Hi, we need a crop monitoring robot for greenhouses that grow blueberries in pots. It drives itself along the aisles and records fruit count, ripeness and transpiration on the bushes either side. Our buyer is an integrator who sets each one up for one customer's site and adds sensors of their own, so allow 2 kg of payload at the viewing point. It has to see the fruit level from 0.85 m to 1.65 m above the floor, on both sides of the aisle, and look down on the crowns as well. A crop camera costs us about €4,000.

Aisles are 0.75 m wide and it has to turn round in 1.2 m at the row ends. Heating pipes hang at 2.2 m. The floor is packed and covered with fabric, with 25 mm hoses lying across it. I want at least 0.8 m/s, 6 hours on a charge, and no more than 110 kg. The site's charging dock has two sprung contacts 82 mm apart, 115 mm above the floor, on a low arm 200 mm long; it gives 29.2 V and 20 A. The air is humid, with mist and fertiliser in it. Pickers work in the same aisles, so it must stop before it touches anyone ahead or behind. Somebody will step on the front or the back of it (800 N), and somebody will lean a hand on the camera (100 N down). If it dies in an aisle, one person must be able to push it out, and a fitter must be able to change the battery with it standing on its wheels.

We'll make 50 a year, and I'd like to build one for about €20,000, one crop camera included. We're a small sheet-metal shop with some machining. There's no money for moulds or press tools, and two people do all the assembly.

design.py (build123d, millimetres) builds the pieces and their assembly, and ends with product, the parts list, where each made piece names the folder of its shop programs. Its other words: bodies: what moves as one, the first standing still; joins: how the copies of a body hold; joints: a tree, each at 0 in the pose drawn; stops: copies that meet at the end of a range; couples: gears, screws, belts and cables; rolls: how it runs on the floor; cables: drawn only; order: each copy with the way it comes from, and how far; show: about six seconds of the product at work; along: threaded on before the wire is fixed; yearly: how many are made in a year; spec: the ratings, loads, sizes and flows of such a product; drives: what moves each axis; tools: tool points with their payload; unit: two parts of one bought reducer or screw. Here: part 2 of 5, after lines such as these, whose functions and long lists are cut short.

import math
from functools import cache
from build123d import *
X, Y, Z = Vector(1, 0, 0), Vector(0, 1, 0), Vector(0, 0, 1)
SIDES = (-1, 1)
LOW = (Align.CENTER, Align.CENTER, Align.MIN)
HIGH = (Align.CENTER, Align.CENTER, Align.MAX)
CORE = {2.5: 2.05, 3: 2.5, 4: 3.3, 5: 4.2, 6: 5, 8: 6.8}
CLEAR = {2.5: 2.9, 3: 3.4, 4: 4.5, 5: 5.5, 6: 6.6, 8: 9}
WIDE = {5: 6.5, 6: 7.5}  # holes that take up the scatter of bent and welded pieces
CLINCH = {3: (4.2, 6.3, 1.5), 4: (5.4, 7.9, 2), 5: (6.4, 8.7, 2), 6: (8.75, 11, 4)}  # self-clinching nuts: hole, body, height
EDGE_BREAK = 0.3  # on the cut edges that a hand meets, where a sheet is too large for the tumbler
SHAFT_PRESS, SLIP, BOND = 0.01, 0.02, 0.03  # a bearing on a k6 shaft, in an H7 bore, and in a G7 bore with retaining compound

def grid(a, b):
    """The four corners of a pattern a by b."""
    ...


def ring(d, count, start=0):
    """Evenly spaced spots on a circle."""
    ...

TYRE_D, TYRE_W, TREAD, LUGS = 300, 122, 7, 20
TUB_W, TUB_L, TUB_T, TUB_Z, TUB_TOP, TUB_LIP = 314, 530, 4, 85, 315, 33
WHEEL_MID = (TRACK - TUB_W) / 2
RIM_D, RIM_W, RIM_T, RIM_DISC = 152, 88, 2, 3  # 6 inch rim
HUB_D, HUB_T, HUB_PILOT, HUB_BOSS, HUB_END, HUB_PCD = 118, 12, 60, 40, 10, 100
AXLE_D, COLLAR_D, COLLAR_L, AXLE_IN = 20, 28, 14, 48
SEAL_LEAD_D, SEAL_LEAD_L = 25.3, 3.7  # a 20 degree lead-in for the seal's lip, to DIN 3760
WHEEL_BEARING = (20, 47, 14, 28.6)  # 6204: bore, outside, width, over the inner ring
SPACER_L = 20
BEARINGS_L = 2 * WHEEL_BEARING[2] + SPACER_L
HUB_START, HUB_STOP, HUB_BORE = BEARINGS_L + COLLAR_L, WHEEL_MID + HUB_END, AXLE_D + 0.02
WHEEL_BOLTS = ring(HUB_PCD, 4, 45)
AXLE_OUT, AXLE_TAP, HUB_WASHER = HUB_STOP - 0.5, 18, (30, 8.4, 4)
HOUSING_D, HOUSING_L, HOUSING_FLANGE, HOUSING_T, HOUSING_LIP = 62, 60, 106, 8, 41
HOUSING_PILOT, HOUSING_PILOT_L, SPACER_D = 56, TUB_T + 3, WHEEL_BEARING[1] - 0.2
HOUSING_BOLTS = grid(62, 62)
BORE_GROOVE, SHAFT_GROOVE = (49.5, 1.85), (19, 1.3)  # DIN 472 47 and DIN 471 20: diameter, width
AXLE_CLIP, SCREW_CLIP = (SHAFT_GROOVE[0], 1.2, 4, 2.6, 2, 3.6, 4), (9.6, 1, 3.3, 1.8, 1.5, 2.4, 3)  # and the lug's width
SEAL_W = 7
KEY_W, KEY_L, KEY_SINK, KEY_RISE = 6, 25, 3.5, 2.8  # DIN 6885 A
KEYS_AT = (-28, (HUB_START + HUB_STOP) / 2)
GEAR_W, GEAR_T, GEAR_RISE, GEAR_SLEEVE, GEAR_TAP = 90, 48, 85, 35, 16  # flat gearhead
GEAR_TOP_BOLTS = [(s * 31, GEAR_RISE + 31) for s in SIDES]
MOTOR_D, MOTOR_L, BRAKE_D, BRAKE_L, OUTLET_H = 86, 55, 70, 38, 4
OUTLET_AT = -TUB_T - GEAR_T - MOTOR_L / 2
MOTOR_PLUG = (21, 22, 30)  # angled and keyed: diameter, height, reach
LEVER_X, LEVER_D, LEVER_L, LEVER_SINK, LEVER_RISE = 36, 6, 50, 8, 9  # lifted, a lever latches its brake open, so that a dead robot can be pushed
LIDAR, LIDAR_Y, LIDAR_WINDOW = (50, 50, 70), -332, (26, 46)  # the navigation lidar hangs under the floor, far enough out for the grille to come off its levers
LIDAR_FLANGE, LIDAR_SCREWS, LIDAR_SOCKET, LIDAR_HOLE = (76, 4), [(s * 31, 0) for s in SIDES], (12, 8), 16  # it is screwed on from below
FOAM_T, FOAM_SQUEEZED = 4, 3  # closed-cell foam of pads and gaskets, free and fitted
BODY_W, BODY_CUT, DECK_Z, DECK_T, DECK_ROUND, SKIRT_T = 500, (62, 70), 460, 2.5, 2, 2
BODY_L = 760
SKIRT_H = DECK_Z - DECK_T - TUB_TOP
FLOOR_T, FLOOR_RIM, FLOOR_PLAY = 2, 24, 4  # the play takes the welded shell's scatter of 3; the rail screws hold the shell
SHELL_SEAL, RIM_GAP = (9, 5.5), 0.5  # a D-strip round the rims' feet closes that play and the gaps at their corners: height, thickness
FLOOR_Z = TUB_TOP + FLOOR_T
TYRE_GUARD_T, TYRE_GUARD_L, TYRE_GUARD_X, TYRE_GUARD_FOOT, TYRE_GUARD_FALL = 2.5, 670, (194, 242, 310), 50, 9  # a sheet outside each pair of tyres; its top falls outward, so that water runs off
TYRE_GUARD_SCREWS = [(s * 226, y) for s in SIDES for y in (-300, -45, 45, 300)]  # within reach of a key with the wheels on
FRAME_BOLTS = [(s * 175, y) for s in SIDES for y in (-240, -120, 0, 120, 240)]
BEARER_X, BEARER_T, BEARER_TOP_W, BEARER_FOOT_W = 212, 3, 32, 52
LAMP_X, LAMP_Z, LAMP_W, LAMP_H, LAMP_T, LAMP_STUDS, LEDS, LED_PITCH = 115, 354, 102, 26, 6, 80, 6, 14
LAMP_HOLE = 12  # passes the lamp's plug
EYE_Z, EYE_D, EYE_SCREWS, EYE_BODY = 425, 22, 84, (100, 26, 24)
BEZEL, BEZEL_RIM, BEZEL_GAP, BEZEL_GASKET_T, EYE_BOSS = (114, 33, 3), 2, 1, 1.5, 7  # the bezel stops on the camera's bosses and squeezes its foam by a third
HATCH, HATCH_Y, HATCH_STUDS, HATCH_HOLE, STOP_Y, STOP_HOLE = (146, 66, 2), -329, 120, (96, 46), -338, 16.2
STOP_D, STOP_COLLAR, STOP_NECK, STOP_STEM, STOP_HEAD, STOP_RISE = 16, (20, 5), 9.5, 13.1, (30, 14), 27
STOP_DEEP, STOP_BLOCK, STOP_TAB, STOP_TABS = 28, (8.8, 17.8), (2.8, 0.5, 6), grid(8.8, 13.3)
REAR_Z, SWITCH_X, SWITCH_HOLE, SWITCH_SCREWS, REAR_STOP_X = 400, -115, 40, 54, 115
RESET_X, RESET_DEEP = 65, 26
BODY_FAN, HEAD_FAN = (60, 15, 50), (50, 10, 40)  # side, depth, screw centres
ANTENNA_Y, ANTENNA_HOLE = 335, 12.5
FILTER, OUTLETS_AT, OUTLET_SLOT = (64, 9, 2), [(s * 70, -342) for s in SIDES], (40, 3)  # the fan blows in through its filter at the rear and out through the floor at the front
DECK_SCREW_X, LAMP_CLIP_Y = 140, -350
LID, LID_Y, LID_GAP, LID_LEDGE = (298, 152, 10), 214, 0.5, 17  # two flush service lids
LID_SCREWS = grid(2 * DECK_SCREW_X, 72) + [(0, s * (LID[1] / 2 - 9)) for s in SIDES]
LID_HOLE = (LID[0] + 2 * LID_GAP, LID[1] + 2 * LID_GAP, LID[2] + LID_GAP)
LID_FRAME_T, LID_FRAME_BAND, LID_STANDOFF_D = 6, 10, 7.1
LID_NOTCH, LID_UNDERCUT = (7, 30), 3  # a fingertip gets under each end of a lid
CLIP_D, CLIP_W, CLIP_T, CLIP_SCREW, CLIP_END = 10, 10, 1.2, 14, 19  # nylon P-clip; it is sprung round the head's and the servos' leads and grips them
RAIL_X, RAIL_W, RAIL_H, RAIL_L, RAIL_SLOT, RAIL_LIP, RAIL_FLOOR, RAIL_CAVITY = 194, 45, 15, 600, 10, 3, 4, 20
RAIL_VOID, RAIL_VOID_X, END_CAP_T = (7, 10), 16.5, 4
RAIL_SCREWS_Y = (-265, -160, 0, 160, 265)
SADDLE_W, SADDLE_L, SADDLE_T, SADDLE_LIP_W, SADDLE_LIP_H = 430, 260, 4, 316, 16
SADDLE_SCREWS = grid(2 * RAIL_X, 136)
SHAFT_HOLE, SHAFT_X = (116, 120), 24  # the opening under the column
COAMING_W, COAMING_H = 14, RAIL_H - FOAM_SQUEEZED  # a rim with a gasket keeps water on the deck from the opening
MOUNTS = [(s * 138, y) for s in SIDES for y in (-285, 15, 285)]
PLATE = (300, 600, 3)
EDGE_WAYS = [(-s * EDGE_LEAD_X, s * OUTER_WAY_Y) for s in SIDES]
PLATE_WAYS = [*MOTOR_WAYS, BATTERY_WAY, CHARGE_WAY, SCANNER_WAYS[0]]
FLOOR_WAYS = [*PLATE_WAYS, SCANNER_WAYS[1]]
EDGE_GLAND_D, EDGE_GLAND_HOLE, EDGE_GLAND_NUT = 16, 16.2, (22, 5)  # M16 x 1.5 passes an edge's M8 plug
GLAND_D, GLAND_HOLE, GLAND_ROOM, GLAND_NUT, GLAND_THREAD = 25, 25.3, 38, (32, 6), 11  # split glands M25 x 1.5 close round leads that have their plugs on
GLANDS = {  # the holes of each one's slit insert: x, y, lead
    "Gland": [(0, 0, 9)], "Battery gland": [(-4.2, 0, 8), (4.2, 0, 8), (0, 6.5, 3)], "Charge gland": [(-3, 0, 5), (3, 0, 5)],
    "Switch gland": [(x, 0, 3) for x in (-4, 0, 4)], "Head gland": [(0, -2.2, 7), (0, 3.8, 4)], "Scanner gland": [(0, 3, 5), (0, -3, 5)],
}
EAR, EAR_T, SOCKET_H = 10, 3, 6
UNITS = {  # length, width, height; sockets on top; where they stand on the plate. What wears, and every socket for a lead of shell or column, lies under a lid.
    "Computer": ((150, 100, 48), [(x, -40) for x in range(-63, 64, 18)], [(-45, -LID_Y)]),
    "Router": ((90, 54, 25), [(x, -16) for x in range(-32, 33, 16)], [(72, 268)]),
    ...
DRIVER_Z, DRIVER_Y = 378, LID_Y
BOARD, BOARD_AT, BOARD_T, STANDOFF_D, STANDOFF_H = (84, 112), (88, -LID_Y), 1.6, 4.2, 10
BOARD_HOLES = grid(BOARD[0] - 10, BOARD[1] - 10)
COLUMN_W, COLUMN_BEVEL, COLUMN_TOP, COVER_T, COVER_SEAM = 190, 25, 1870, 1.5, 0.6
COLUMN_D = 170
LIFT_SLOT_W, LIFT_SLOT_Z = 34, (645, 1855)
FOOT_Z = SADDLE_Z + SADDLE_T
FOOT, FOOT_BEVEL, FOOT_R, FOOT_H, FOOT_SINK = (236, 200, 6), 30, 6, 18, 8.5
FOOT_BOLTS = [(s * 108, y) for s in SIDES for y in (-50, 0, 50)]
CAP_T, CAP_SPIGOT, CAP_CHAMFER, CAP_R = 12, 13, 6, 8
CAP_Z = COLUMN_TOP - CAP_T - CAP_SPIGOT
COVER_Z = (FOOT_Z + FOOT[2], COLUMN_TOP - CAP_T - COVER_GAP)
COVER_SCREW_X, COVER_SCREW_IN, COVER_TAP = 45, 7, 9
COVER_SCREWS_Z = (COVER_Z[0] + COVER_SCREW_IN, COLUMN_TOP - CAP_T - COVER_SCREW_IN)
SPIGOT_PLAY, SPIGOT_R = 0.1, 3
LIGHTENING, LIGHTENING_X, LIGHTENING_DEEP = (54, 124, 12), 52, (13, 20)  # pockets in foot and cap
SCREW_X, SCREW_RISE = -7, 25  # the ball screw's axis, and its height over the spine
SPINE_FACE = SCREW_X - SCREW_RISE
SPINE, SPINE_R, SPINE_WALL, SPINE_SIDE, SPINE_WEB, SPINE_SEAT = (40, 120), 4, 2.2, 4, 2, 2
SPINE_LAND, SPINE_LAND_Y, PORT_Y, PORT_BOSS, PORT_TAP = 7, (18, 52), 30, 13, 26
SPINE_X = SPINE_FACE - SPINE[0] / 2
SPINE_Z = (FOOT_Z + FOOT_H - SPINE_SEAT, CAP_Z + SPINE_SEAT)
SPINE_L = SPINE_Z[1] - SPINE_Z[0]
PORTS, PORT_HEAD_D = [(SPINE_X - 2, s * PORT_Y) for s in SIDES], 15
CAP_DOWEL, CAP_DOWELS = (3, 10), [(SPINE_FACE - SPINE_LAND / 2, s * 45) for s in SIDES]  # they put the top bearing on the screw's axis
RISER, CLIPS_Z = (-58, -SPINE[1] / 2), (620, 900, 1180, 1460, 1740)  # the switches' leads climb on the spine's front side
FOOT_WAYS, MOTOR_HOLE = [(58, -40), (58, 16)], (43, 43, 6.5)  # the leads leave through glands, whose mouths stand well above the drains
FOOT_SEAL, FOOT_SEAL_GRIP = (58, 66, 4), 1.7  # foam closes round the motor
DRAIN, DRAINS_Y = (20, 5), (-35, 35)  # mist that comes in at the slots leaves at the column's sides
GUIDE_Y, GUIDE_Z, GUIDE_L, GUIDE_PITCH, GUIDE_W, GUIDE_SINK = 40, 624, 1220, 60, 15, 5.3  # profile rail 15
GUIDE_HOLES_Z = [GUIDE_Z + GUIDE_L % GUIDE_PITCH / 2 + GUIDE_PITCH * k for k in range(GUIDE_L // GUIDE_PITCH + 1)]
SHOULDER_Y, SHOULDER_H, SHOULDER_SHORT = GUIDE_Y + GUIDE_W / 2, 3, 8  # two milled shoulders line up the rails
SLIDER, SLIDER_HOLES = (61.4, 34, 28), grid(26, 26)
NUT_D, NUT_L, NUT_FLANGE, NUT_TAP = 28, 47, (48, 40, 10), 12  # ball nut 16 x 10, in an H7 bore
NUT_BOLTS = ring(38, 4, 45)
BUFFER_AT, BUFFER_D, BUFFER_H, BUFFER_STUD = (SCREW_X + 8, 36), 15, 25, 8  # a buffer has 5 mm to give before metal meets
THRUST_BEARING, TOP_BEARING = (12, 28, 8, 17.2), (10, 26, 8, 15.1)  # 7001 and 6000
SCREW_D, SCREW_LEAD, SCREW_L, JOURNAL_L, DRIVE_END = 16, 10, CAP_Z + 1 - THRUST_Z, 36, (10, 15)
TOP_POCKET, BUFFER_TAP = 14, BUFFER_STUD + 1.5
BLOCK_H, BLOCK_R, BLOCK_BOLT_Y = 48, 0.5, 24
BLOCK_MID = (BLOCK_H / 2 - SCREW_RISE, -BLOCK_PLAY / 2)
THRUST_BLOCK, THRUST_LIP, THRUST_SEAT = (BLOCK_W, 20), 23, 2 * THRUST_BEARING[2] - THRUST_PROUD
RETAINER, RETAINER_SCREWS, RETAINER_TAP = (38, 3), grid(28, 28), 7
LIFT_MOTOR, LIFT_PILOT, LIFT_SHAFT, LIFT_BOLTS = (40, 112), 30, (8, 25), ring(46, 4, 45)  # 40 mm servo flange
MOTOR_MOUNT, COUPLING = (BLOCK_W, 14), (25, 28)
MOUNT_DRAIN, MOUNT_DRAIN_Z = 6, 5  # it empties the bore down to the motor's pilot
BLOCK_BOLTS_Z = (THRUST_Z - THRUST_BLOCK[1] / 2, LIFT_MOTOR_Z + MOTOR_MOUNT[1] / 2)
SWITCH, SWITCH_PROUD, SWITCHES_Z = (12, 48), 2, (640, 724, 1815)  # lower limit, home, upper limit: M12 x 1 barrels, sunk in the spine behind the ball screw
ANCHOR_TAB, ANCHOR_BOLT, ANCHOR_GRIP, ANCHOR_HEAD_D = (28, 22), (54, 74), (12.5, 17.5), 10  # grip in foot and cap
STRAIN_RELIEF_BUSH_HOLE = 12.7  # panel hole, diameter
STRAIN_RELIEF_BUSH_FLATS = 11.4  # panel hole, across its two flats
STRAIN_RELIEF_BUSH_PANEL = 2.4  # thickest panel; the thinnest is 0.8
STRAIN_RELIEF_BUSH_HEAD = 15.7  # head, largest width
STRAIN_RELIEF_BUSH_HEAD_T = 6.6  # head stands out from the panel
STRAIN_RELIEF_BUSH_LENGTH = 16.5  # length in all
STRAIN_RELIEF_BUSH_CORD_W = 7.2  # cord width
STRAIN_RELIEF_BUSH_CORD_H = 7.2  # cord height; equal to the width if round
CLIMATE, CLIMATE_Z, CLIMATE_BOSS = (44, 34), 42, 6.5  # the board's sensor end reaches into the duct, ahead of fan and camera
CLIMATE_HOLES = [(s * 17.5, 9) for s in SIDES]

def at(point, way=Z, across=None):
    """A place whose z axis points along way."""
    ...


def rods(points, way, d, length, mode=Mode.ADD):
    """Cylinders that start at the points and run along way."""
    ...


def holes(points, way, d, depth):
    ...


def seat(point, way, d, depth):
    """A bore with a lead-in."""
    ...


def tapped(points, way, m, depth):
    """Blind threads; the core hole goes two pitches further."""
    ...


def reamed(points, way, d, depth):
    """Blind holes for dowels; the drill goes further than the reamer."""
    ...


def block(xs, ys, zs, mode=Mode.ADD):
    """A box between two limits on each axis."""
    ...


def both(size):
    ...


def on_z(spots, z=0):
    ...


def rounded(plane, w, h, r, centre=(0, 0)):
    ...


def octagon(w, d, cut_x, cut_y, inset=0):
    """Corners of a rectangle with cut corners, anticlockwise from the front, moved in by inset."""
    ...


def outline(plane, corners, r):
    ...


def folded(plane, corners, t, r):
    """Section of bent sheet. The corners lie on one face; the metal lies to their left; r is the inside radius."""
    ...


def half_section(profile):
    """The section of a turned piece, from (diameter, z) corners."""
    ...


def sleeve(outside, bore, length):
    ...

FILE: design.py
def make_bearing_spacer():
    with BuildPart() as spacer:
        Cylinder(SPACER_D / 2, SPACER_L, align=LOW)
        Hole(HOUSING_LIP / 2)
    return spacer.part


def make_axle():
    d, tight, (groove, width) = AXLE_D, AXLE_D + SHAFT_PRESS, SHAFT_GROOVE
    with BuildPart() as axle:
        revolve(half_section([
            (0, -AXLE_IN), (d - 2, -AXLE_IN), (d, 1 - AXLE_IN), (d, -width), (groove, -width), (groove, 0), (tight, 0), (tight, BEARINGS_L),
            (COLLAR_D, BEARINGS_L), (COLLAR_D, HUB_START - SEAL_LEAD_L), (SEAL_LEAD_D, HUB_START), (d, HUB_START), (d, AXLE_OUT - 1), (d - 2, AXLE_OUT), (0, AXLE_OUT)]), Axis.Z)
        with BuildSketch(Plane.XZ.offset(KEY_SINK - d / 2)):
            with Locations(*[(0, z) for z in KEYS_AT]):
                SlotOverall(KEY_L, KEY_W, rotation=90)
        extrude(amount=-KEY_W, mode=Mode.SUBTRACT)
        tapped([(0, 0, AXLE_OUT)], -Z, 8, AXLE_TAP)
    return axle.part


def make_hub():
    back, bore = WHEEL_MID - HUB_T, HUB_BORE
    with BuildPart() as hub:
        revolve(half_section([
            (bore + 2, HUB_START), (HUB_BOSS, HUB_START), (HUB_BOSS, back), (HUB_D, back), (HUB_D, WHEEL_MID), (HUB_PILOT, WHEEL_MID),
            (HUB_PILOT, HUB_STOP - 1), (HUB_PILOT - 2, HUB_STOP), (bore, HUB_STOP), (bore, HUB_START + 1)]), Axis.Z)
        block(both(KEY_W), (0, AXLE_D / 2 + KEY_RISE), (HUB_START, HUB_STOP), Mode.SUBTRACT)
        holes(on_z(WHEEL_BOLTS, back), Z, 8, HUB_T)
    return hub.part


def make_rim():
    w, d, t = RIM_W / 2, RIM_D, RIM_T
    lip = [(d - 2 * t, w + t), (d + 18, w + t), (d + 18, w), (d, w)]
    with BuildPart() as rim:
        revolve(half_section([(HUB_PILOT + 0.2, 0), (HUB_PILOT + 0.2, RIM_DISC), (d - 2 * t, RIM_DISC), *lip, *[(a, -z) for a, z in reversed(lip)], (d - 2 * t, 0)]), Axis.Z)
        holes(on_z(WHEEL_BOLTS), Z, CLEAR[8], RIM_DISC)
        holes(on_z(ring(HUB_PCD + 16, 4)), Z, 18, RIM_DISC)
        rods([(d / 2, 0, 16)], Vector(-1, 0, 1), 8, 32)  # valve
    return rim.part


def tyre_section(crown, half, bead, shoulder):
    """A tyre's outline from bead to bead."""
    wall = [(RIM_D / 2, bead), (RIM_D / 2 + 10, bead), (RIM_D / 2 + 24, half), (crown, half)]
    with BuildSketch(Plane.XZ) as sketch:
        Polygon(*[(r, -z) for r, z in wall], *reversed(wall), align=None)
        fillet(sketch.vertices().group_by(Axis.X)[2], 20)
        fillet(sketch.vertices().group_by(Axis.X)[-1], shoulder)
    return sketch.sketch


def make_tyre():
    r, half, step = TYRE_D / 2, TYRE_W / 2, 360 / LUGS
    horseshoe = [(-16, 0), (-10, 15), (4, 23), (16, 23), (16, 14), (5, 7), (5, -7), (16, -14), (16, -23), (4, -23), (-10, -15)]
    shoulder = [(r - 26, 27), (r - 1, 27), (r - 3, half - 17), (r - 8, half - 5), (r - 15, half), (r - 26, half)]
    with BuildPart() as centre_lug:
        with BuildSketch(Plane.YZ.offset(r - TREAD - 3)):
            Polygon(*horseshoe, align=None)
        extrude(amount=2 * TREAD, dir=X)
        Cylinder(r, TYRE_W, rotation=(0, 0, 180), mode=Mode.INTERSECT)
    with BuildPart() as shoulder_lugs:
        with BuildSketch(Plane.XZ):
            Polygon(*shoulder, align=None)
            mirror(about=Plane.XZ)
        extrude(amount=14, both=True)
    with BuildPart() as tyre:
        revolve(tyre_section(r - TREAD, half - 3, RIM_W / 2, 22), Axis.Z)
        add([lug.part.rotate(Axis.Z, (k + shift) * step - 90) for k in range(LUGS) for lug, shift in ((centre_lug, 0), (shoulder_lugs, 0.5))], clean=False)
        revolve(tyre_section(r - 2 * TREAD, half - 10, RIM_W / 2 - TREAD, 16), Axis.Z, mode=Mode.SUBTRACT, clean=False)
    return tyre.part


def lever_seat(s):
    """One of the brake's two sockets for its lever, in the wheel's frame."""
    way = Vector(s * math.cos(math.radians(LEVER_RISE)), math.sin(math.radians(LEVER_RISE)))
    return at(Vector(0, GEAR_RISE, LEVER_X - TUB_W / 2) + way * (BRAKE_D / 2 - LEVER_SINK), way)


def make_gearmotor_case():
    face = -TUB_T
    with BuildPart() as case:
        extrude(rounded(Plane.XY.offset(face), GEAR_W, GEAR_W + GEAR_RISE, 10, (0, GEAR_RISE / 2)), -GEAR_T)
        rods([(0, GEAR_RISE, face - GEAR_T)], -Z, MOTOR_D, MOTOR_L)
        rods([(0, GEAR_RISE, face - GEAR_T - MOTOR_L)], -Z, BRAKE_D, BRAKE_L)
        chamfer(case.edges().group_by(Axis.Z)[0], 3)
        rods([(0, GEAR_RISE, OUTLET_AT)], Y, 18, MOTOR_D / 2 + OUTLET_H)
        holes([(0, 0, face)], -Z, GEAR_SLEEVE + 0.1, GEAR_T)
        holes([(0, 0, face)], -Z, HOUSING_PILOT + 0.05, 3.5)
        holes(on_z(HOUSING_BOLTS + GEAR_TOP_BOLTS, face), -Z, 8, GEAR_TAP)
        with Locations(*map(lever_seat, SIDES)):
            Cylinder(LEVER_D / 2, LEVER_L, align=LOW, mode=Mode.SUBTRACT)
    return case.part


def make_brake_lever():
    with BuildPart() as lever:
        Cylinder(LEVER_D / 2, LEVER_SINK + LEVER_L, align=LOW)
        rods([(0, 0, LEVER_SINK + LEVER_L)], -Z, LEVER_D + 3, 14)
        fillet(lever.edges().group_by(Axis.Z)[-1], 3)
    return lever.part


def make_gearmotor_plug():
    d, h, reach = MOTOR_PLUG
    with BuildPart() as plug:
        Cylinder(d / 2, h, align=LOW)
        fillet(plug.edges().group_by(Axis.Z)[-1], 3)
        rods([(0, 0, h / 2)], -Y, 14, reach)
    return plug.part


def make_gearmotor_output():
    with BuildPart() as output:
        rods([(0, 0, -TUB_T - GEAR_T)], Z, GEAR_SLEEVE, GEAR_T - 4)
        holes([(0, 0, 0)], -Z, HUB_BORE, 2 * GEAR_T)
        block(both(KEY_W), (0, AXLE_D / 2 + KEY_RISE), (0, -2 * GEAR_T), Mode.SUBTRACT)
    return output.part


def make_key():
    with BuildPart() as key:
        with BuildSketch():
            SlotOverall(KEY_L, KEY_W)
        extrude(amount=KEY_W)
    return key.part


@cache
def inner_ring(size):
    return sleeve(size[3], size[0], size[2])


@cache
def outer_ring(size):
    """With balls, cage and seals."""
    with BuildPart() as part:
        add(sleeve(size[1], size[3] + 0.1, size[2]))
        chamfer(part.edges().filter_by(GeomType.CIRCLE).sort_by(SortBy.RADIUS)[-2:], 0.3)
        holes([(0, 0, 0), (0, 0, size[2] - 0.3)], Z, size[1] - (size[3] - size[0]), 0.3)
    return part.part


def shaft_circlip(groove, t, lug, back, hole, gap, wide):
    inner, across = groove / 2, gap / 2 + wide / 2
    with BuildPart() as clip:
        with BuildSketch() as flat:
            with Locations((0, 0.2 * back)):
                Circle(inner + 0.8 * back)
            with Locations((-across, -0.6 * inner), (across, -0.6 * inner)):
                Rectangle(wide, inner + lug, align=(Align.CENTER, Align.MAX))
            Circle(inner + lug, mode=Mode.INTERSECT)
            Circle(inner, mode=Mode.SUBTRACT)
            Rectangle(gap, inner + 2 * lug, align=(Align.CENTER, Align.MAX), mode=Mode.SUBTRACT)
            fillet(flat.vertices(), 0.15 * back)
            with Locations(*[(s * across, -math.sqrt((inner + lug - hole) ** 2 - across ** 2)) for s in SIDES]):
                Circle(hole / 2, mode=Mode.SUBTRACT)
        extrude(amount=t)
    return clip.part


def bore_circlip(groove, t, lug, back, hole, gap):
    outer = groove / 2
    reach, across = outer - lug + hole, gap / 2 + hole
    turn = math.asin(across / reach)
    with BuildPart() as clip:
        with BuildSketch() as flat:
            Circle(outer + back)
            with Locations((0, -0.2 * back)):
                Circle(outer - 0.8 * back, mode=Mode.SUBTRACT)
            with Locations(Rot(0, 0, math.degrees(turn)) * Pos(-gap / 4, -outer)):
                Rectangle(2 * hole + gap / 2, 2 * lug)
            mirror(about=Plane.YZ)
            Circle(outer, mode=Mode.INTERSECT)
            Rectangle(gap, 2 * outer, align=(Align.CENTER, Align.MAX), mode=Mode.SUBTRACT)
            fillet(flat.vertices(), 0.2 * back)
            with Locations(*[(s * across, -reach * math.cos(turn)) for s in SIDES]):
                Circle(hole / 2, mode=Mode.SUBTRACT)
        extrude(amount=t)
    return clip.part


def make_shaft_seal():
    bore = WHEEL_BEARING[1] + 0.25  # its rubber jacket is oversize
    with BuildPart() as seal:
        revolve(half_section([(bore, 0), (bore, SEAL_W), (COLLAR_D + 2, SEAL_W), (COLLAR_D, 2), (COLLAR_D + 2, 1), (COLLAR_D + 6, 1), (COLLAR_D + 6, 5), (bore - 4, 5), (bore - 4, 0)]), Axis.Z)
    return seal.part


# ================================================================ Body

BODY = octagon(BODY_W, BODY_L, *BODY_CUT)


def make_floor_pan():
    """A rim is folded up on each of its eight sides."""
    bend = 2 * FLOOR_T
    corners = octagon(BODY_W, BODY_L, *BODY_CUT, SKIRT_T + FLOOR_PLAY + bend)
    with BuildPart() as pan:
        with BuildSketch():
            Polygon(*corners, align=None)
        extrude(amount=FLOOR_T)
        for a, b in zip(map(Vector, corners), map(Vector, corners[1:] + corners[:1])):
            side = Plane((a + b) / 2, x_dir=(b - a).cross(Z), z_dir=a - b)
            extrude(folded(side, [(-bend, 0), (bend, 0), (bend, FLOOR_RIM)], FLOOR_T, FLOOR_T), ((b - a).length - RIM_GAP) / 2, both=True)
        holes(on_z(FRAME_BOLTS), Z, WIDE[6], FLOOR_T)
        holes(on_z(MOUNTS + TYRE_GUARD_SCREWS + [(x, LIDAR_Y) for x, _ in LIDAR_SCREWS]), Z, CLINCH[4][0], FLOOR_T)
        holes(on_z(FLOOR_WAYS), Z, GLAND_HOLE, FLOOR_T)
        holes(on_z(EDGE_WAYS), Z, EDGE_GLAND_HOLE, FLOOR_T)
        holes([(0, LIDAR_Y, 0)], Z, LIDAR_HOLE, FLOOR_T)
        with BuildSketch():  # air outlets
            with Locations(*OUTLETS_AT):
                with GridLocations(8, 1, 7, 1):
                    SlotOverall(*OUTLET_SLOT, rotation=90)
        extrude(amount=FLOOR_T, mode=Mode.SUBTRACT)
    return pan.part


def make_shell_seal():
    """Drawn free; the skirt squeezes it by a quarter, and its round back leads the skirt on."""
    (h, t), rim = SHELL_SEAL, SKIRT_T + FLOOR_PLAY
    with BuildPart() as seal:
        extrude(outline(Plane.XY, octagon(BODY_W, BODY_L, *BODY_CUT, rim - t), t + FLOOR_T), h)
        fillet(seal.faces().filter_by(Axis.Z).edges(), h / 2 - 0.5)
        extrude(outline(Plane.XY, octagon(BODY_W, BODY_L, *BODY_CUT, rim), FLOOR_T), h, mode=Mode.SUBTRACT)
    return seal.part


def make_tyre_guard():
    """The right one, from the floor's underside down; the left one is the same piece turned round."""
    inner, knee, outer = TYRE_GUARD_X
    with BuildPart() as guard:
        extrude(folded(Plane.XZ, [(outer, TYRE_GUARD_FOOT - TUB_TOP), (outer, -TYRE_GUARD_FALL), (knee, 0), (inner, 0)], TYRE_GUARD_T, TYRE_GUARD_T), TYRE_GUARD_L / 2, both=True)
        fillet(guard.edges().filter_by(Axis.X).group_by(Axis.Z)[0], 20)
        holes(on_z([(x, y) for x, y in TYRE_GUARD_SCREWS if x > 0]), -Z, CLEAR[4], TYRE_GUARD_T)
    return guard.part


def driver_holes():
    return [(BEARER_X, y + u, DRIVER_Z - FLOOR_Z) for y in (-DRIVER_Y, 0, DRIVER_Y) for u, _ in ears("Driver")]


def make_bearer():
    """The right one; it carries a deck rail and cools the drivers."""
    x, h = BEARER_X, DECK_Z - DECK_T - FLOOR_Z
    with BuildPart() as bearer:
        extrude(folded(Plane.XZ, [(x - BEARER_FOOT_W, 0), (x, 0), (x, h), (x - BEARER_TOP_W, h)], BEARER_T, BEARER_T), RAIL_L / 2, both=True)
        holes(on_z(FRAME_BOLTS), Z, WIDE[6], BEARER_T)
        holes([(RAIL_X, y, h) for y in RAIL_SCREWS_Y], -Z, CLINCH[5][0], BEARER_T)
        holes(driver_holes(), -X, CLINCH[4][0], BEARER_T)
        for y in both(DRIVER_Y):
            extrude(rounded(Plane.YZ.offset(x), 60, h - 50, 10, (y, h / 2)), -BEARER_T, mode=Mode.SUBTRACT)
    return bearer.part


def skirt(end):
    """Half of the body's wall; heights count from the floor."""
    half = [(-BODY_W / 2, 0), BODY[7], *BODY[:3], (BODY_W / 2, 0)]
    with BuildPart() as wall:
        extrude(folded(Plane.XY.offset(TUB_TOP), [(-end * x, -end * y) for x, y in half], SKIRT_T, SKIRT_T), SKIRT_H, dir=Z)
    return wall.part


def broken_hem(blank):
    """A skirt with both edges of its foot broken; its other edges are welded."""
    with BuildPart() as wall:
        add(blank)
        chamfer([edge for edge in wall.edges().group_by(Axis.Z)[0] if abs(edge.center().Y) > SKIRT_T], EDGE_BREAK)
    return wall.part


def front_skirt_blank():
    y = -BODY_L / 2
    with BuildPart() as wall:
        add(skirt(-1))
        holes([(0, y, EYE_Z)], Y, EYE_D + 0.4, SKIRT_T)
        holes([(s * EYE_SCREWS / 2, y, EYE_Z) for s in SIDES], Y, EYE_BOSS + 0.4, SKIRT_T)
        holes([(s * LAMP_X, y, LAMP_Z) for s in SIDES], Y, LAMP_HOLE, SKIRT_T)
        holes([(s * LAMP_X + u, y, LAMP_Z) for s in SIDES for u in both(LAMP_STUDS)], Y, CLEAR[3], SKIRT_T)
    return wall.part


def make_front_skirt():
    return broken_hem(front_skirt_blank())


def rear_skirt_blank():
    y = BODY_L / 2
    with BuildPart() as wall:
        add(skirt(1))
        holes([(x, y, REAR_Z) for x in (REAR_STOP_X, RESET_X)], -Y, STOP_HOLE, SKIRT_T)
        holes([(SWITCH_X, y, REAR_Z)], -Y, SWITCH_HOLE, SKIRT_T)
        holes([(x, y, REAR_Z + z) for x, z in grid(BODY_FAN[2], BODY_FAN[2]) + [(SWITCH_X + u, 0) for u in both(SWITCH_SCREWS)]], -Y, CLEAR[4], SKIRT_T)
        holes([(0, y, REAR_Z)], -Y, BODY_FAN[0] - 3, SKIRT_T)
    return wall.part


def make_rear_skirt():
    return broken_hem(rear_skirt_blank())


def deck_blank():
    with BuildPart() as deck:
        extrude(outline(Plane.XY, BODY, 2 * SKIRT_T), DECK_T)
        fillet(deck.edges().group_by(Axis.Z)[-1], DECK_ROUND)
        holes([(s * RAIL_X, y, 0) for s in SIDES for y in RAIL_SCREWS_Y], Z, WIDE[5], DECK_T)
        holes([(s * DECK_SCREW_X, LAMP_CLIP_Y, 0) for s in SIDES], Z, CLEAR[4], DECK_T)
        holes([(x, HATCH_Y, 0) for x in both(HATCH_STUDS)], Z, CLEAR[3], DECK_T)
        holes([(0, ANTENNA_Y, 0)], Z, ANTENNA_HOLE, DECK_T)
        extrude(rounded(Plane.XY, *HATCH_HOLE, 6, (0, HATCH_Y)), DECK_T, mode=Mode.SUBTRACT)
        extrude(rounded(Plane.XY, *SHAFT_HOLE, 8, (SHAFT_X, 0)), DECK_T, mode=Mode.SUBTRACT)
        for s in SIDES:
            extrude(rounded(Plane.XY, *LID_HOLE, (0, s * LID_Y)), DECK_T, mode=Mode.SUBTRACT)
    return deck.part


def make_deck():
    with BuildPart() as deck:
        add(deck_blank())
        lid_holes = deck.faces().sort_by(Axis.Z)[-1].inner_wires().sort_by(SortBy.LENGTH)[-2:]
        chamfer(lid_holes.edges(), EDGE_BREAK)
    return deck.part


def lid_notches(depth):
    with BuildSketch() as sketch:
        with GridLocations(LID[0], 1, 2, 1):
            RectangleRounded(2 * depth, LID_NOTCH[1], 5)
    return sketch.sketch


def make_lid():
    with BuildPart() as lid:
        extrude(rounded(Plane.XY, *LID), DECK_T)
        extrude(lid_notches(LID_NOTCH[0]), DECK_T, mode=Mode.SUBTRACT)
        holes(on_z(LID_SCREWS), Z, CLEAR[4], DECK_T)
    return lid.part


def lid_ring(outside, t, hole):
    with BuildPart() as part:
        extrude(rounded(Plane.XY, *outside), t)
        extrude(rounded(Plane.XY, LID[0] - 2 * LID_LEDGE, LID[1] - 2 * LID_LEDGE, 6), t, mode=Mode.SUBTRACT)
        holes(on_z(LID_SCREWS), Z, hole, t)
    return part.part


def lid_frame_blank():
    return lid_ring((LID_HOLE[0] + 2 * LID_FRAME_BAND, LID_HOLE[1] + 2 * LID_FRAME_BAND, LID_HOLE[2] + LID_FRAME_BAND), LID_FRAME_T, LID_STANDOFF_D)


def make_lid_frame():
    """It is bonded under the deck; the lid is screwed down on standoffs in its rebate, which set the gasket's squeeze."""
    with BuildPart() as frame:
        add(lid_frame_blank())
        extrude(rounded(Plane.XY.offset(LID_FRAME_T), *LID_HOLE), -FOAM_SQUEEZED, mode=Mode.SUBTRACT)
    return frame.part


def make_lid_gasket():
    with BuildPart() as gasket:
        add(lid_ring(LID, FOAM_T, LID_STANDOFF_D + 0.4))
        extrude(lid_notches(LID_NOTCH[0] + LID_UNDERCUT), FOAM_T, mode=Mode.SUBTRACT)
    return gasket.part


def make_stop_hatch():
    with BuildPart() as hatch:
        extrude(rounded(Plane.XY, *HATCH[:2], 6), HATCH[2])
        holes([(0, STOP_Y - HATCH_Y, 0)], Z, STOP_HOLE, HATCH[2])
        holes([(x, 0, 0) for x in both(HATCH_STUDS)], Z, 3, HATCH[2])  # for clinch studs
    return hatch.part


def bezel_plate(rim, t, hole):
    with BuildPart() as plate:
        extrude(rounded(Plane.XY, BEZEL[0] + 2 * rim, BEZEL[1] + 2 * rim, 3 + rim), t)
        Hole(EYE_D / 2 + 0.2)
        holes([(x, 0, 0) for x in both(EYE_SCREWS)], Z, hole, t)
    return plate.part


def make_bezel():
    return bezel_plate(0, BEZEL[2], CLEAR[3])


def make_bezel_gasket():
    return bezel_plate(BEZEL_RIM, BEZEL_GASKET_T, EYE_BOSS + 0.4)


def rail_section():
    """A 45 x 15 profile with a 10 mm T-slot."""
    with BuildSketch(Plane.XZ) as section:
        with Locations((0, RAIL_H / 2)):
            RectangleRounded(RAIL_W, RAIL_H, 1.5)
            with GridLocations(2 * RAIL_VOID_X, 1, 2, 1):
                RectangleRounded(*RAIL_VOID, 1, mode=Mode.SUBTRACT)
        with Locations((0, (RAIL_FLOOR + RAIL_H - RAIL_LIP) / 2)):
            RectangleRounded(RAIL_CAVITY, RAIL_H - RAIL_LIP - RAIL_FLOOR, 0.8, mode=Mode.SUBTRACT)
        with Locations((0, RAIL_H)):
            Rectangle(RAIL_SLOT, 2 * RAIL_LIP + 2, mode=Mode.SUBTRACT)
    return section.sketch


def make_deck_rail():
    with BuildPart() as rail:
        extrude(rail_section(), RAIL_L / 2, both=True)
        holes([(0, y, 0) for y in RAIL_SCREWS_Y], Z, CLEAR[5], RAIL_FLOOR)
    return rail.part


def make_rail_cap():
    with BuildPart() as cap:
        extrude(rounded(Plane.XZ, RAIL_W, RAIL_H, 1.5, (0, RAIL_H / 2)), END_CAP_T)
        for s in SIDES:
            extrude(rounded(Plane.XZ, RAIL_VOID[0] + 0.04, RAIL_VOID[1] + 0.04, 1, (s * RAIL_VOID_X, RAIL_H / 2)), -8)
    return cap.part


def make_slot_nut():
    with BuildPart() as nut:
        Box(RAIL_CAVITY - 2, 20, 6, align=HIGH)
        Box(RAIL_SLOT - 0.4, 20, 2, align=LOW)
        Hole(3)
    return nut.part


def saddle_blank():
    y, t = SADDLE_L / 2, SADDLE_T
    with BuildPart() as saddle:
        extrude(rounded(Plane.XY, SADDLE_W, SADDLE_L - 4 * t, 6), t)
        extrude(folded(Plane.YZ, [(y, t - SADDLE_LIP_H), (y, t), (-y, t), (-y, t - SADDLE_LIP_H)], t, t), SADDLE_LIP_W / 2, both=True)
        holes(on_z(SADDLE_SCREWS), Z, WIDE[6], t)
        holes(on_z(FOOT_BOLTS), Z, CLINCH[6][0], t)
        extrude(rounded(Plane.XY, *SHAFT_HOLE, 8, (SHAFT_X, 0)), t, mode=Mode.SUBTRACT)
    return saddle.part


def make_saddle():
    with BuildPart() as saddle:
        add(saddle_blank())
        outlines = [edge for face in saddle.faces().filter_by(Axis.Z) for edge in face.outer_wire().edges()]
        wings = [edge for edge in outlines if abs(edge.center().X) > SADDLE_LIP_W / 2 + SADDLE_T]
        chamfer(wings + saddle.edges().group_by(Axis.Z)[0].filter_by(Axis.X), EDGE_BREAK)
    return saddle.part


def shaft_rim(t):
    with BuildPart() as rim:
        extrude(rounded(Plane.XY, SHAFT_HOLE[0] + 2 * COAMING_W, SHAFT_HOLE[1] + 2 * COAMING_W, 8 + COAMING_W), t)
        extrude(rounded(Plane.XY, *SHAFT_HOLE, 8), t, mode=Mode.SUBTRACT)
    return rim.part


def make_deck_coaming():
    return shaft_rim(COAMING_H)


def make_deck_gasket():
    return shaft_rim(FOAM_T)


def make_lamp_body():
    with BuildPart() as lamp:
        with BuildSketch():
            SlotOverall(LAMP_W, LAMP_H)
        extrude(amount=LAMP_T)
        fillet(lamp.edges().group_by(Axis.Z)[-1], 2.5)
        holes([(LED_PITCH * (k - (LEDS - 1) / 2), 0, LAMP_T) for k in range(LEDS)], -Z, 12, 1)
        with BuildSketch(Plane.XY.offset(LAMP_T)):
            Rectangle(LED_PITCH * (LEDS - 1), 3)
        extrude(amount=-1, mode=Mode.SUBTRACT)
        rods([(x, 0, 0) for x in both(LAMP_STUDS)], -Z, 3, 8)
        rods([(0, 0, 0)], -Z, 6, 6)
    return lamp.part


def make_lamp_lens():
    with BuildPart() as lens:
        Box(LED_PITCH * (LEDS - 1), 3, 0.8, align=LOW)
        with GridLocations(LED_PITCH, 1, LEDS, 1):
            Cone(6, 4, 2.5, align=LOW)
    return lens.part


def make_front_camera():
    with BuildPart() as camera:
        extrude(rounded(Plane.XY.offset(-SKIRT_T), *EYE_BODY[:2], 4), -EYE_BODY[2])
        rods([(0, 0, -SKIRT_T)], Z, EYE_D, SKIRT_T + BEZEL_GAP + BEZEL[2] + 1)
        holes([(0, 0, BEZEL_GAP + BEZEL[2] + 1)], -Z, EYE_D - 6, 1)
        rods([(x, 0, -SKIRT_T) for x in both(EYE_SCREWS)], Z, EYE_BOSS, SKIRT_T + BEZEL_GAP)
        holes([(x, 0, BEZEL_GAP) for x in both(EYE_SCREWS)], -Z, 3, 8)
        rods([(-30, 0, -SKIRT_T - EYE_BODY[2])], -Z, 9, SOCKET_H)
    return camera.part


def make_stop_body():
    with BuildPart() as body:
        Cylinder(STOP_COLLAR[0] / 2, STOP_COLLAR[1], align=LOW)
        fillet(body.edges().group_by(Axis.Z)[-1], 1.2)
        Cylinder(STOP_D / 2, STOP_NECK, align=HIGH)
        holes([(0, 0, STOP_COLLAR[1])], -Z, STOP_STEM + 0.3, 5)
    return body.part


def make_stop_head():
    d, h = STOP_HEAD
    with BuildPart() as head:
        rods([(0, 0, STOP_RISE)], -Z, d, h)
        fillet(head.edges().group_by(Axis.Z)[-1], h / 2)
        fillet(head.edges().group_by(Axis.Z)[0], 1.5)
        rods([(0, 0, STOP_COLLAR[1] - 0.8)], Z, STOP_STEM, STOP_RISE - STOP_COLLAR[1] - 2)
        with BuildSketch(Plane.XY.offset(STOP_RISE)):  # arrows that show the way to turn
            for a in (0, 120, 240):
                SlotArc(CenterArc((0, 0), 0.19 * d, a, 60, mode=Mode.PRIVATE), 0.035 * d)
                with Locations(Rot(0, 0, a) * Pos(0.19 * d, 0) * Rot(0, 0, 30)):
                    RegularPolygon(0.07 * d, 3)
        extrude(amount=-0.7, mode=Mode.SUBTRACT)
    return head.part


def make_stop_nut():
    d = STOP_COLLAR[0]
    with BuildPart() as nut:
        rods([(0, 0, -SKIRT_T)], -Z, d, 4)
        holes(on_z(ring(d, 12), -SKIRT_T), -Z, 2, 4)
        holes([(0, 0, -SKIRT_T)], -Z, STOP_D, 4)
    return nut.part


def make_stop_contacts():
    with BuildPart() as contacts:
        extrude(rounded(Plane.XY.offset(-STOP_NECK), STOP_COLLAR[0], STOP_COLLAR[0], 2), -6)
        with Locations((0, 0, -STOP_DEEP)):
            with GridLocations(STOP_BLOCK[0], 0, 2, 1):
                Box(STOP_BLOCK[0] - 0.3, STOP_BLOCK[1], STOP_DEEP - STOP_NECK - 6, align=LOW)
            with Locations(*STOP_TABS):
                Box(*STOP_TAB, align=HIGH)
    return contacts.part


def make_reset_button():
    with BuildPart() as button:
        revolve(half_section([(0, -RESET_DEEP), (14, -RESET_DEEP), (14, -14), (STOP_D, -14), (STOP_D, 0), (18, 0), (18, 1), (16, 2), (12, 2), (12, 3), (0, 3)]), Axis.Z)
    return button.part


def make_main_switch():
    with BuildPart() as switch:
        extrude(rounded(Plane.XY.offset(-SKIRT_T), 66, 56, 6), -44)
        rods([(0, 0, -SKIRT_T)], Z, SWITCH_HOLE - 0.5, SKIRT_T + 2)
        Box(8, 8, 16, align=LOW)
        holes([(x, 0, -SKIRT_T) for x in both(SWITCH_SCREWS)], -Z, 4, 9)
        rods([(x, 12, -SKIRT_T - 44) for x in both(28)], -Z, 13, SOCKET_H)
    return switch.part

def make_switch_knob():
    with BuildPart() as knob:
        Cylinder(16, 8, align=LOW)
        extrude(rounded(Plane.XY, 12, 36, 4), 22)
        Box(7.96, 7.96, 14.5, align=LOW, mode=Mode.SUBTRACT)
    return knob.part


def make_antenna():
    with BuildPart() as antenna:
        Cylinder(23, 15, align=LOW)
        fillet(antenna.edges().sort_by(Axis.Z)[-1], 6)
        Cylinder(6, 12, align=HIGH)
    return antenna.part


def axial_fan(side, depth, centres, hole):
    with BuildPart() as fan:
        extrude(rounded(Plane.XY, side, side, 4), depth)
        Hole(side / 2 - 1.5)
        holes(on_z(grid(centres, centres)), Z, hole, depth)
        Cylinder(side / 4, depth - 1, align=LOW)
        with PolarLocations(side * 3 / 8 - 0.5, 3, 15):  # struts
            Box(side / 4 + 1, 3, 1.5, align=LOW)
        with Locations((0, 0, depth / 2 + 0.5)):
            with PolarLocations(side * 3 / 8 - 2, 7):  # blades
                Box(side / 4 - 1, side / 5, 1, rotation=(25, 0, 0))
    return fan.part


def make_fan_filter():
    """Guard, mat and snap-on cover as one."""
    side, height, base = FILTER
    corners = grid(BODY_FAN[2], BODY_FAN[2])
    with BuildPart() as guard:
        extrude(rounded(Plane.XY, side, side, 5), height)
        for k in range(-4, 5):  # louvres
            block(both(52 if abs(k) < 4 else 34), (5 * k - 1.5, 5 * k + 1.5), (0, height), Mode.SUBTRACT)
        holes(on_z(corners), Z, CLEAR[4], base)
        holes(on_z(corners, base), Z, 8.5, height)
    return guard.part


def make_cable_clip():
    """It lies on z = 0; the cables run along y, and the screw stands toward +x."""
    r = CLIP_D / 2 + CLIP_T
    with BuildPart() as clip:
        with BuildSketch(Plane.XZ):
            Rectangle(CLIP_END, 2 * CLIP_T, align=Align.MIN)
            with Locations((0, r)):
                Circle(r)
                Circle(CLIP_D / 2, mode=Mode.SUBTRACT)
        extrude(amount=CLIP_W / 2, both=True)
        holes([(CLIP_SCREW, 0, 0)], Z, 4.4, 2 * CLIP_T)
    return clip.part


def make_gland(name):
    """With its insert."""
    bore, flats, insert, top = 18, 29, 12, 27
    with BuildPart() as gland:
        revolve(half_section([(bore, -GLAND_THREAD), (GLAND_D, -GLAND_THREAD), (GLAND_D, 6), (flats, 6), (flats, top - 6), (bore + 4, top), (0, top), (0, top - insert), (bore, top - insert)]), Axis.Z)
        add(hex_nut(bore + 2, flats, 4))
        for x, y, d in GLANDS[name]:
            holes([(x, y, top)], -Z, d, insert)
    return gland.part


def make_edge_gland():
    with BuildPart() as gland:
        revolve(half_section([(10, -8), (EDGE_GLAND_D, -8), (EDGE_GLAND_D, 0), (15.2, 0), (15.2, 5.5), (21.2, 5.5), (21.2, 19), (15.2, 25), (10, 25)]), Axis.Z)
        add(hex_nut(12, 19, 3.5))
    return gland.part


def make_strain_relief_bush_bushing():
    tail, corner = STRAIN_RELIEF_BUSH_LENGTH - STRAIN_RELIEF_BUSH_HEAD_T, min(STRAIN_RELIEF_BUSH_CORD_W, STRAIN_RELIEF_BUSH_CORD_H) / 2 - 0.01
    with BuildPart() as bushing:
        Cylinder(STRAIN_RELIEF_BUSH_HOLE / 2 - 0.1, STRAIN_RELIEF_BUSH_PANEL + 0.1, align=(Align.CENTER, Align.CENTER, Align.MAX))
        with Locations((0, 0, -tail)):
            Cone(STRAIN_RELIEF_BUSH_HOLE / 2 - 0.9, STRAIN_RELIEF_BUSH_HOLE / 2 + 0.5, tail - STRAIN_RELIEF_BUSH_PANEL - 0.1, align=(Align.CENTER, Align.CENTER, Align.MIN))  # snaps behind the panel
        Box(2 * STRAIN_RELIEF_BUSH_HOLE, STRAIN_RELIEF_BUSH_FLATS - 0.2, 2 * STRAIN_RELIEF_BUSH_LENGTH, mode=Mode.INTERSECT)
        with BuildSketch():
            Circle(STRAIN_RELIEF_BUSH_HEAD / 2)
            Rectangle(STRAIN_RELIEF_BUSH_HEAD, STRAIN_RELIEF_BUSH_FLATS + 2.4, mode=Mode.INTERSECT)
        extrude(amount=STRAIN_RELIEF_BUSH_HEAD_T)
        fillet(bushing.faces().sort_by(Axis.Z)[-1].edges(), 0.8)
        with BuildSketch(Plane.XY.offset(-tail)):
            RectangleRounded(STRAIN_RELIEF_BUSH_CORD_W, STRAIN_RELIEF_BUSH_CORD_H, corner)
        extrude(amount=STRAIN_RELIEF_BUSH_LENGTH, mode=Mode.SUBTRACT)
        for y, z in ((0.5, -tail), (-0.5, -0.35 * tail), (0.5, 0.4 * STRAIN_RELIEF_BUSH_HEAD_T)):
            with BuildSketch(Plane.XY.offset(z)):
                with Locations((0, y)):
                    RectangleRounded(STRAIN_RELIEF_BUSH_CORD_W, STRAIN_RELIEF_BUSH_CORD_H, corner)
            extrude(amount=0.4 * tail, mode=Mode.SUBTRACT)  # what stays between are the ridges that bend and grip the cord
        with Locations((0, 0, -tail)):
            Box(2 * STRAIN_RELIEF_BUSH_HOLE, 0.3, tail, align=(Align.CENTER, Align.CENTER, Align.MIN), mode=Mode.SUBTRACT)  # split between the halves
        with Locations((0, 0, 0)):
            Box(STRAIN_RELIEF_BUSH_HEAD, 0.3, STRAIN_RELIEF_BUSH_HEAD_T, align=(Align.MAX, Align.CENTER, Align.MIN), mode=Mode.SUBTRACT)  # the other side of the head is the hinge
    return bushing.part


def rubber_post(d, h, stud, socket):
    """A rubber cylinder on an M4 stud; socket is the depth of a tapped hole on top."""
    with BuildPart() as post:
        Cylinder(d / 2, h, align=LOW)
        Cylinder(2, stud, align=HIGH)
        if socket:
            holes([(0, 0, h)], -Z, 4, socket)
    return post.part


# ================================================================ Electronics

def ears(name):
    return [(s * (UNITS[name][0][0] + EAR) / 2, 0) for s in SIDES]


def unit_screws():
    return [(x + u, y + v) for name, (_, _, places) in UNITS.items() for x, y in places for u, v in ears(name)]


def board_posts():
    return [(BOARD_AT[0] + x, BOARD_AT[1] + y) for x, y in BOARD_HOLES]


def cased_unit(name, fins=0):
    """A bought unit in its case, with two mounting ears and sockets on top."""
    (length, width, height), sockets, _ = UNITS[name]
    with BuildPart() as unit:
        extrude(rounded(Plane.XY, length + 2 * EAR, min(width, 30), 3), EAR_T)
        extrude(rounded(Plane.XY, length, width, width / 2 - 1 if length == width < 44 and height > 30 else 3), height)
        holes(on_z(ears(name)), Z, CLEAR[4], EAR_T)
        rods(on_z(sockets, height), Z, 10, SOCKET_H)
        for k in range(fins):
            block(both(length - 10), (6 * k + 5 - width / 2, 6 * k + 8.5 - width / 2), (height - 7, height), Mode.SUBTRACT)
    return unit.part


def make_electronics_plate():
    with BuildPart() as plate:
        extrude(rounded(Plane.XY, *PLATE[:2], 8), PLATE[2])
        holes(on_z(MOUNTS), Z, CLEAR[4], PLATE[2])
        holes(on_z(PLATE_WAYS), Z, GLAND_ROOM, PLATE[2])
        holes(on_z(unit_screws()), Z, CLINCH[4][0], PLATE[2])
        holes(on_z(board_posts()), Z, STANDOFF_D, PLATE[2])  # for clinch standoffs
    return plate.part


def bare_board(size, spots):
    with BuildPart() as board:
        Box(*size, BOARD_T, align=LOW)
        holes(on_z(spots), Z, 3.2, BOARD_T)
    return board.part


def make_controller_board():
    return bare_board(BOARD, BOARD_HOLES)


def make_climate_board():
    return bare_board(CLIMATE, CLIMATE_HOLES)


# ================================================================ Column

COLUMN = octagon(COLUMN_W, COLUMN_D, COLUMN_BEVEL, COLUMN_BEVEL)
SPIGOT = octagon(COLUMN_W, COLUMN_D, COLUMN_BEVEL, COLUMN_BEVEL, COVER_T + SPIGOT_PLAY)
FOOT_CORNERS = octagon(*FOOT[:2], FOOT_BEVEL, FOOT_BEVEL)
CAP_CORNERS = octagon(COLUMN_W, COLUMN_D, COLUMN_BEVEL, COLUMN_BEVEL, -1)
SPINE_POCKET = (SPINE[0] + 0.4, SPINE[1] + 0.4, SPINE_R + 0.2)


def cover_screws(z, inset=0, sides=SIDES):
    """Spots on the column's outside, each with its outward direction."""
    faces = [(Vector(s * COVER_SCREW_X, e * (COLUMN_D / 2 - inset), z), e * Y) for s in sides for e in SIDES]
    return faces + [(Vector(s * (COLUMN_W / 2 - inset), 0, z), s * X) for s in sides]


def column_cover_blank():
    with BuildPart() as cover:
        extrude(folded(Plane.XY, [(COVER_SEAM / 2, -COLUMN_D / 2), *COLUMN[1:5], (COVER_SEAM / 2, COLUMN_D / 2)], COVER_T, COVER_T), COVER_Z[1] - COVER_Z[0], dir=Z)
        with BuildSketch(Plane.XZ):
            with Locations((0, sum(LIFT_SLOT_Z) / 2 - COVER_Z[0])):
                SlotOverall(LIFT_SLOT_Z[1] - LIFT_SLOT_Z[0], LIFT_SLOT_W, rotation=90)
        extrude(amount=COLUMN_D, both=True, mode=Mode.SUBTRACT)
        for z in COVER_SCREWS_Z:
            for spot, way in cover_screws(z - COVER_Z[0], sides=(1,)):
                holes([spot], -way, CLEAR[4], COVER_T)
        with BuildSketch(Plane.YZ.offset(COLUMN_W / 2)):
            with Locations(*[(y, FOOT_H - FOOT[2] + DRAIN[1] / 2 - 1) for y in DRAINS_Y]):
                SlotOverall(*DRAIN)
        extrude(amount=-COVER_T, mode=Mode.SUBTRACT)
    return cover.part


def make_column_cover():
    """The right half; the left one is the same piece turned round. The edges of slot and seam are broken inside and out."""
    with BuildPart() as cover:
        add(column_cover_blank())
        rim = cover.edges().filter_by_position(Axis.X, 0, (LIFT_SLOT_W + COVER_T) / 2)
        chamfer(rim.filter_by(Axis.Y, reverse=True), EDGE_BREAK)
    return cover.part


def make_column_foot():
    with BuildPart() as foot:
        extrude(outline(Plane.XY, FOOT_CORNERS, FOOT_R), FOOT[2])
        extrude(outline(Plane.XY, SPIGOT, SPIGOT_R), FOOT_H)
        extrude(rounded(Plane.XY.offset(FOOT_H), *SPINE_POCKET, (SPINE_X, 0)), -SPINE_SEAT, mode=Mode.SUBTRACT)
        extrude(rounded(Plane.XY, *LIGHTENING, (LIGHTENING_X, 0)), LIGHTENING_DEEP[0], mode=Mode.SUBTRACT)
        extrude(rounded(Plane.XY, *MOTOR_HOLE, (SCREW_X, 0)), FOOT_H, mode=Mode.SUBTRACT)
        holes(on_z(FOOT_BOLTS), Z, CLEAR[6], FOOT[2])
        holes(on_z(FOOT_WAYS), Z, GLAND_HOLE, FOOT_H)
        holes([(*ANCHOR_BOLT, 0)], Z, CLEAR[5], FOOT_H)
        holes([(*ANCHOR_BOLT, 0)], Z, ANCHOR_HEAD_D, FOOT_H - ANCHOR_GRIP[0])
        holes(on_z(PORTS), Z, CLEAR[8], FOOT_H)
        holes(on_z(PORTS), Z, PORT_HEAD_D, FOOT_SINK)
        for spot, way in cover_screws(COVER_SCREWS_Z[0] - FOOT_Z, COVER_T + SPIGOT_PLAY):
            tapped([spot], -way, 4, COVER_TAP)
    return foot.part


def make_foot_seal():
    grip = LIFT_MOTOR[0] - 2 * FOOT_SEAL_GRIP
    with BuildPart() as seal:
        extrude(rounded(Plane.XY, *FOOT_SEAL, (SPINE_FACE + FOOT_SEAL[0] / 2, 0)), FOAM_T)
        extrude(rounded(Plane.XY, grip, grip, FOOT_SEAL[2] - FOOT_SEAL_GRIP, (SCREW_X, 0)), FOAM_T, mode=Mode.SUBTRACT)
    return seal.part


def make_column_cap():
    top = CAP_SPIGOT + CAP_T
    with BuildPart() as cap:
        extrude(outline(Plane.XY.offset(CAP_SPIGOT), CAP_CORNERS, CAP_R), CAP_T)
        chamfer(cap.edges().group_by(Axis.Z)[-1], CAP_CHAMFER)
        extrude(outline(Plane.XY, SPIGOT, SPIGOT_R), CAP_SPIGOT)
        extrude(rounded(Plane.XY, *SPINE_POCKET, (SPINE_X, 0)), SPINE_SEAT, mode=Mode.SUBTRACT)
        extrude(rounded(Plane.XY, *LIGHTENING, (LIGHTENING_X, 0)), LIGHTENING_DEEP[1], mode=Mode.SUBTRACT)
        seat((SCREW_X, 0, 0), Z, TOP_BEARING[1] + SLIP, TOP_POCKET)  # the 6000 bearing floats here
        tapped([(*BUFFER_AT, 0)], Z, 4, BUFFER_TAP)
        reamed(on_z(CAP_DOWELS, SPINE_SEAT), Z, CAP_DOWEL[0] + SLIP, CAP_DOWEL[1] / 2 + 1)
        holes([(*ANCHOR_BOLT, 0)], Z, CLEAR[5], top)
        holes([(*ANCHOR_BOLT, ANCHOR_GRIP[1])], Z, ANCHOR_HEAD_D, top)
        holes(on_z(PORTS), Z, CLEAR[8], top)
        holes(on_z(PORTS, top), -Z, PORT_HEAD_D, FOOT_SINK)
        for spot, way in cover_screws(COVER_SCREWS_Z[1] - CAP_Z, COVER_T + SPIGOT_PLAY):
            tapped([spot], -way, 4, COVER_TAP)
    return cap.part


def spine_section():
    """A hollow 40 x 120 extrusion with two lands for the rails and two screw ports."""
    w, d = SPINE
    with BuildSketch() as section:
        with Locations((SPINE_X, 0)):
            RectangleRounded(w, d, SPINE_R)
            Rectangle(w - 2 * SPINE_WALL, d - 2 * SPINE_SIDE, mode=Mode.SUBTRACT)
        with Locations(*[(SPINE_X, s * PORT_Y) for s in SIDES]):
            Rectangle(w, SPINE_WEB)
        with Locations(*[(SPINE_FACE - SPINE_LAND / 2, s * sum(SPINE_LAND_Y) / 2) for s in SIDES]):
            Rectangle(SPINE_LAND, SPINE_LAND_Y[1] - SPINE_LAND_Y[0])
        with Locations(*PORTS):
            Circle(PORT_BOSS / 2)
        fillet([v for wire in section.face().inner_wires() for v in wire.vertices()], 1)
        with Locations(*PORTS):
            Circle(CORE[8] / 2, mode=Mode.SUBTRACT)
    return section.sketch


def spine_taps():
    """Points, direction, thread and wall of the holes in the spine's sides."""
    foot = SPINE_Z[0]
    return [([(SPINE_FACE, s * GUIDE_Y, z - foot) for s in SIDES for z in GUIDE_HOLES_Z], -X, 4, SPINE_LAND),
            ([(SPINE_FACE, s * BLOCK_BOLT_Y, z - foot) for s in SIDES for z in BLOCK_BOLTS_Z], -X, 5, SPINE_LAND),
            ([(RISER[0] + CLIP_SCREW, RISER[1], z - foot) for z in CLIPS_Z], Y, 4, SPINE_SIDE)]


def switch_taps():
    return [(SPINE_FACE - SPINE[0], 0, z - SPINE_Z[0]) for z in SWITCHES_Z]


def make_spine():
    with BuildPart() as spine:
        extrude(spine_section(), SPINE_L)
        holes(on_z(PORTS), Z, 8, PORT_TAP)
        holes(on_z(PORTS, SPINE_L), -Z, 8, PORT_TAP)
        for s in SIDES:
            block((SPINE_FACE, SPINE_FACE + SHOULDER_H), (s * SHOULDER_Y, s * SPINE_LAND_Y[1]), (SHOULDER_SHORT, SPINE_L - SHOULDER_SHORT))
        for taps in spine_taps():
            holes(*taps)
        holes(switch_taps(), X, SWITCH[0], SPINE[0])
        reamed(on_z(CAP_DOWELS, SPINE_L), -Z, CAP_DOWEL[0], CAP_DOWEL[1] / 2)
    return spine.part


def guide_section(play):
    """Profile rail 15, standing on x = 0."""
    w, n, h = GUIDE_W / 2 + play, GUIDE_W / 2 - 2 + play, GUIDE_W + play
    half = [(0, w), (6.5, w), (8.5, n), (10, n), (12, w), (h, w)]
    with BuildSketch() as section:
        Polygon(*[(x, -y) for x, y in half], *reversed(half), align=None)
    return section.sketch


def make_guide_rail():
    with BuildPart() as rail:
        extrude(guide_section(0), GUIDE_L)
        spots = [(GUIDE_W, 0, z - GUIDE_Z) for z in GUIDE_HOLES_Z]
        holes(spots, -X, CLEAR[4], GUIDE_W)
        holes(spots, -X, 7.5, GUIDE_SINK)
    return rail.part


def make_guide_block():
    length, width, height = SLIDER
    with BuildPart() as slider:
        block((4.3, height), both(width), both(39.4))
        block((4.3, height - 1), both(width - 1), both(length))
        extrude(guide_section(0.05), length, both=True, mode=Mode.SUBTRACT)
        holes([(height, y, z) for y, z in SLIDER_HOLES], -X, 4, 5)
    return slider.part


def make_ball_screw():
    j, (end, end_l), k = THRUST_BEARING[0], DRIVE_END, TOP_BEARING[0]
    groove = SCREW_L + TOP_BEARING[2]
    with BuildPart() as screw:
        revolve(half_section([
            (0, -JOURNAL_L - end_l), (end - 1, -JOURNAL_L - end_l), (end, 0.5 - JOURNAL_L - end_l), (end, -JOURNAL_L), (j, -JOURNAL_L), (j, 0), (SCREW_D, 0), (SCREW_D, SCREW_L - 1), (SCREW_D - 2, SCREW_L),
            (k, SCREW_L), (k, groove), (SCREW_CLIP[0], groove), (SCREW_CLIP[0], groove + 1.1), (k, groove + 1.1), (k, groove + 2.5), (k - 1, groove + 3), (0, groove + 3)]), Axis.Z)
    return screw.part


def make_ball_nut():
    d, flats, t = NUT_FLANGE
    with BuildPart() as nut:
        Cylinder(d / 2, t, align=HIGH)
        Box(flats, d, t, align=HIGH, mode=Mode.INTERSECT)
        Cylinder(NUT_D / 2 - 0.01, NUT_L, align=LOW)
        Hole(SCREW_D / 2 + 0.05)
        holes(on_z(NUT_BOLTS + ring(38, 2, 90)), -Z, CLEAR[5], t)
    return nut.part


def make_lock_nut():
    with BuildPart() as nut:
        Cylinder(8, 6, align=HIGH)
        with BuildSketch(Plane.XY.offset(-6)):
            RegularPolygon(9.5, 6, major_radius=False)
        extrude(amount=-7)
        Hole(THRUST_BEARING[0] / 2)
    return nut.part


def screw_block(width, height):
    """A block on the spine's face, about the ball screw's axis, with its two bolt holes."""
    with BuildPart() as part:
        extrude(rounded(Plane.XY, BLOCK_H, width, BLOCK_R, BLOCK_MID), -height)
        holes([(-SCREW_RISE, s * BLOCK_BOLT_Y, -height / 2) for s in SIDES], X, CLEAR[5], BLOCK_H)
    return part.part


def make_thrust_block():
    with BuildPart() as thrust:
        add(screw_block(*THRUST_BLOCK))
        seat((0, 0, 0), -Z, THRUST_BEARING[1], THRUST_SEAT)
        holes([(0, 0, 0)], -Z, THRUST_LIP, THRUST_BLOCK[1])
        tapped(on_z(RETAINER_SCREWS), -Z, 3, RETAINER_TAP)
        tapped([(BUFFER_AT[0] - SCREW_X, BUFFER_AT[1], 0)], -Z, 4, BUFFER_TAP)
    return thrust.part


def make_bearing_retainer():
    with BuildPart() as retainer:
        extrude(rounded(Plane.XY, RETAINER[0], RETAINER[0], 4), RETAINER[1])
        Hole(THRUST_LIP / 2)
        holes(on_z(RETAINER_SCREWS), Z, CLEAR[3], RETAINER[1])
    return retainer.part


def make_motor_mount():
    with BuildPart() as mount:
        add(screw_block(*MOTOR_MOUNT))
        seat((0, 0, -MOTOR_MOUNT[1]), Z, LIFT_PILOT + SLIP, MOTOR_MOUNT[1])
        holes(on_z(LIFT_BOLTS), -Z, CLEAR[4], MOTOR_MOUNT[1])
        holes([(0, 0, MOUNT_DRAIN_Z - MOTOR_MOUNT[1])], X, MOUNT_DRAIN, BLOCK_H)
    return mount.part


def make_lift_motor():
    side, length = LIFT_MOTOR
    with BuildPart() as motor:
        extrude(rounded(Plane.XY, side, side, 4), -length)
        Cylinder(LIFT_PILOT / 2 - 0.01, 2.5, align=LOW)
        holes([(0, 0, 2.5)], -Z, LIFT_SHAFT[0] + 0.1, 12.5)
        holes(on_z(LIFT_BOLTS), -Z, 4, 8)
        rods([(0, 0, -length)], -Z, 14, 8)
    return motor.part


def make_lift_rotor():
    with BuildPart() as rotor:
        rods([(0, 0, -10)], Z, LIFT_SHAFT[0], LIFT_SHAFT[1] + 10)
    return rotor.part
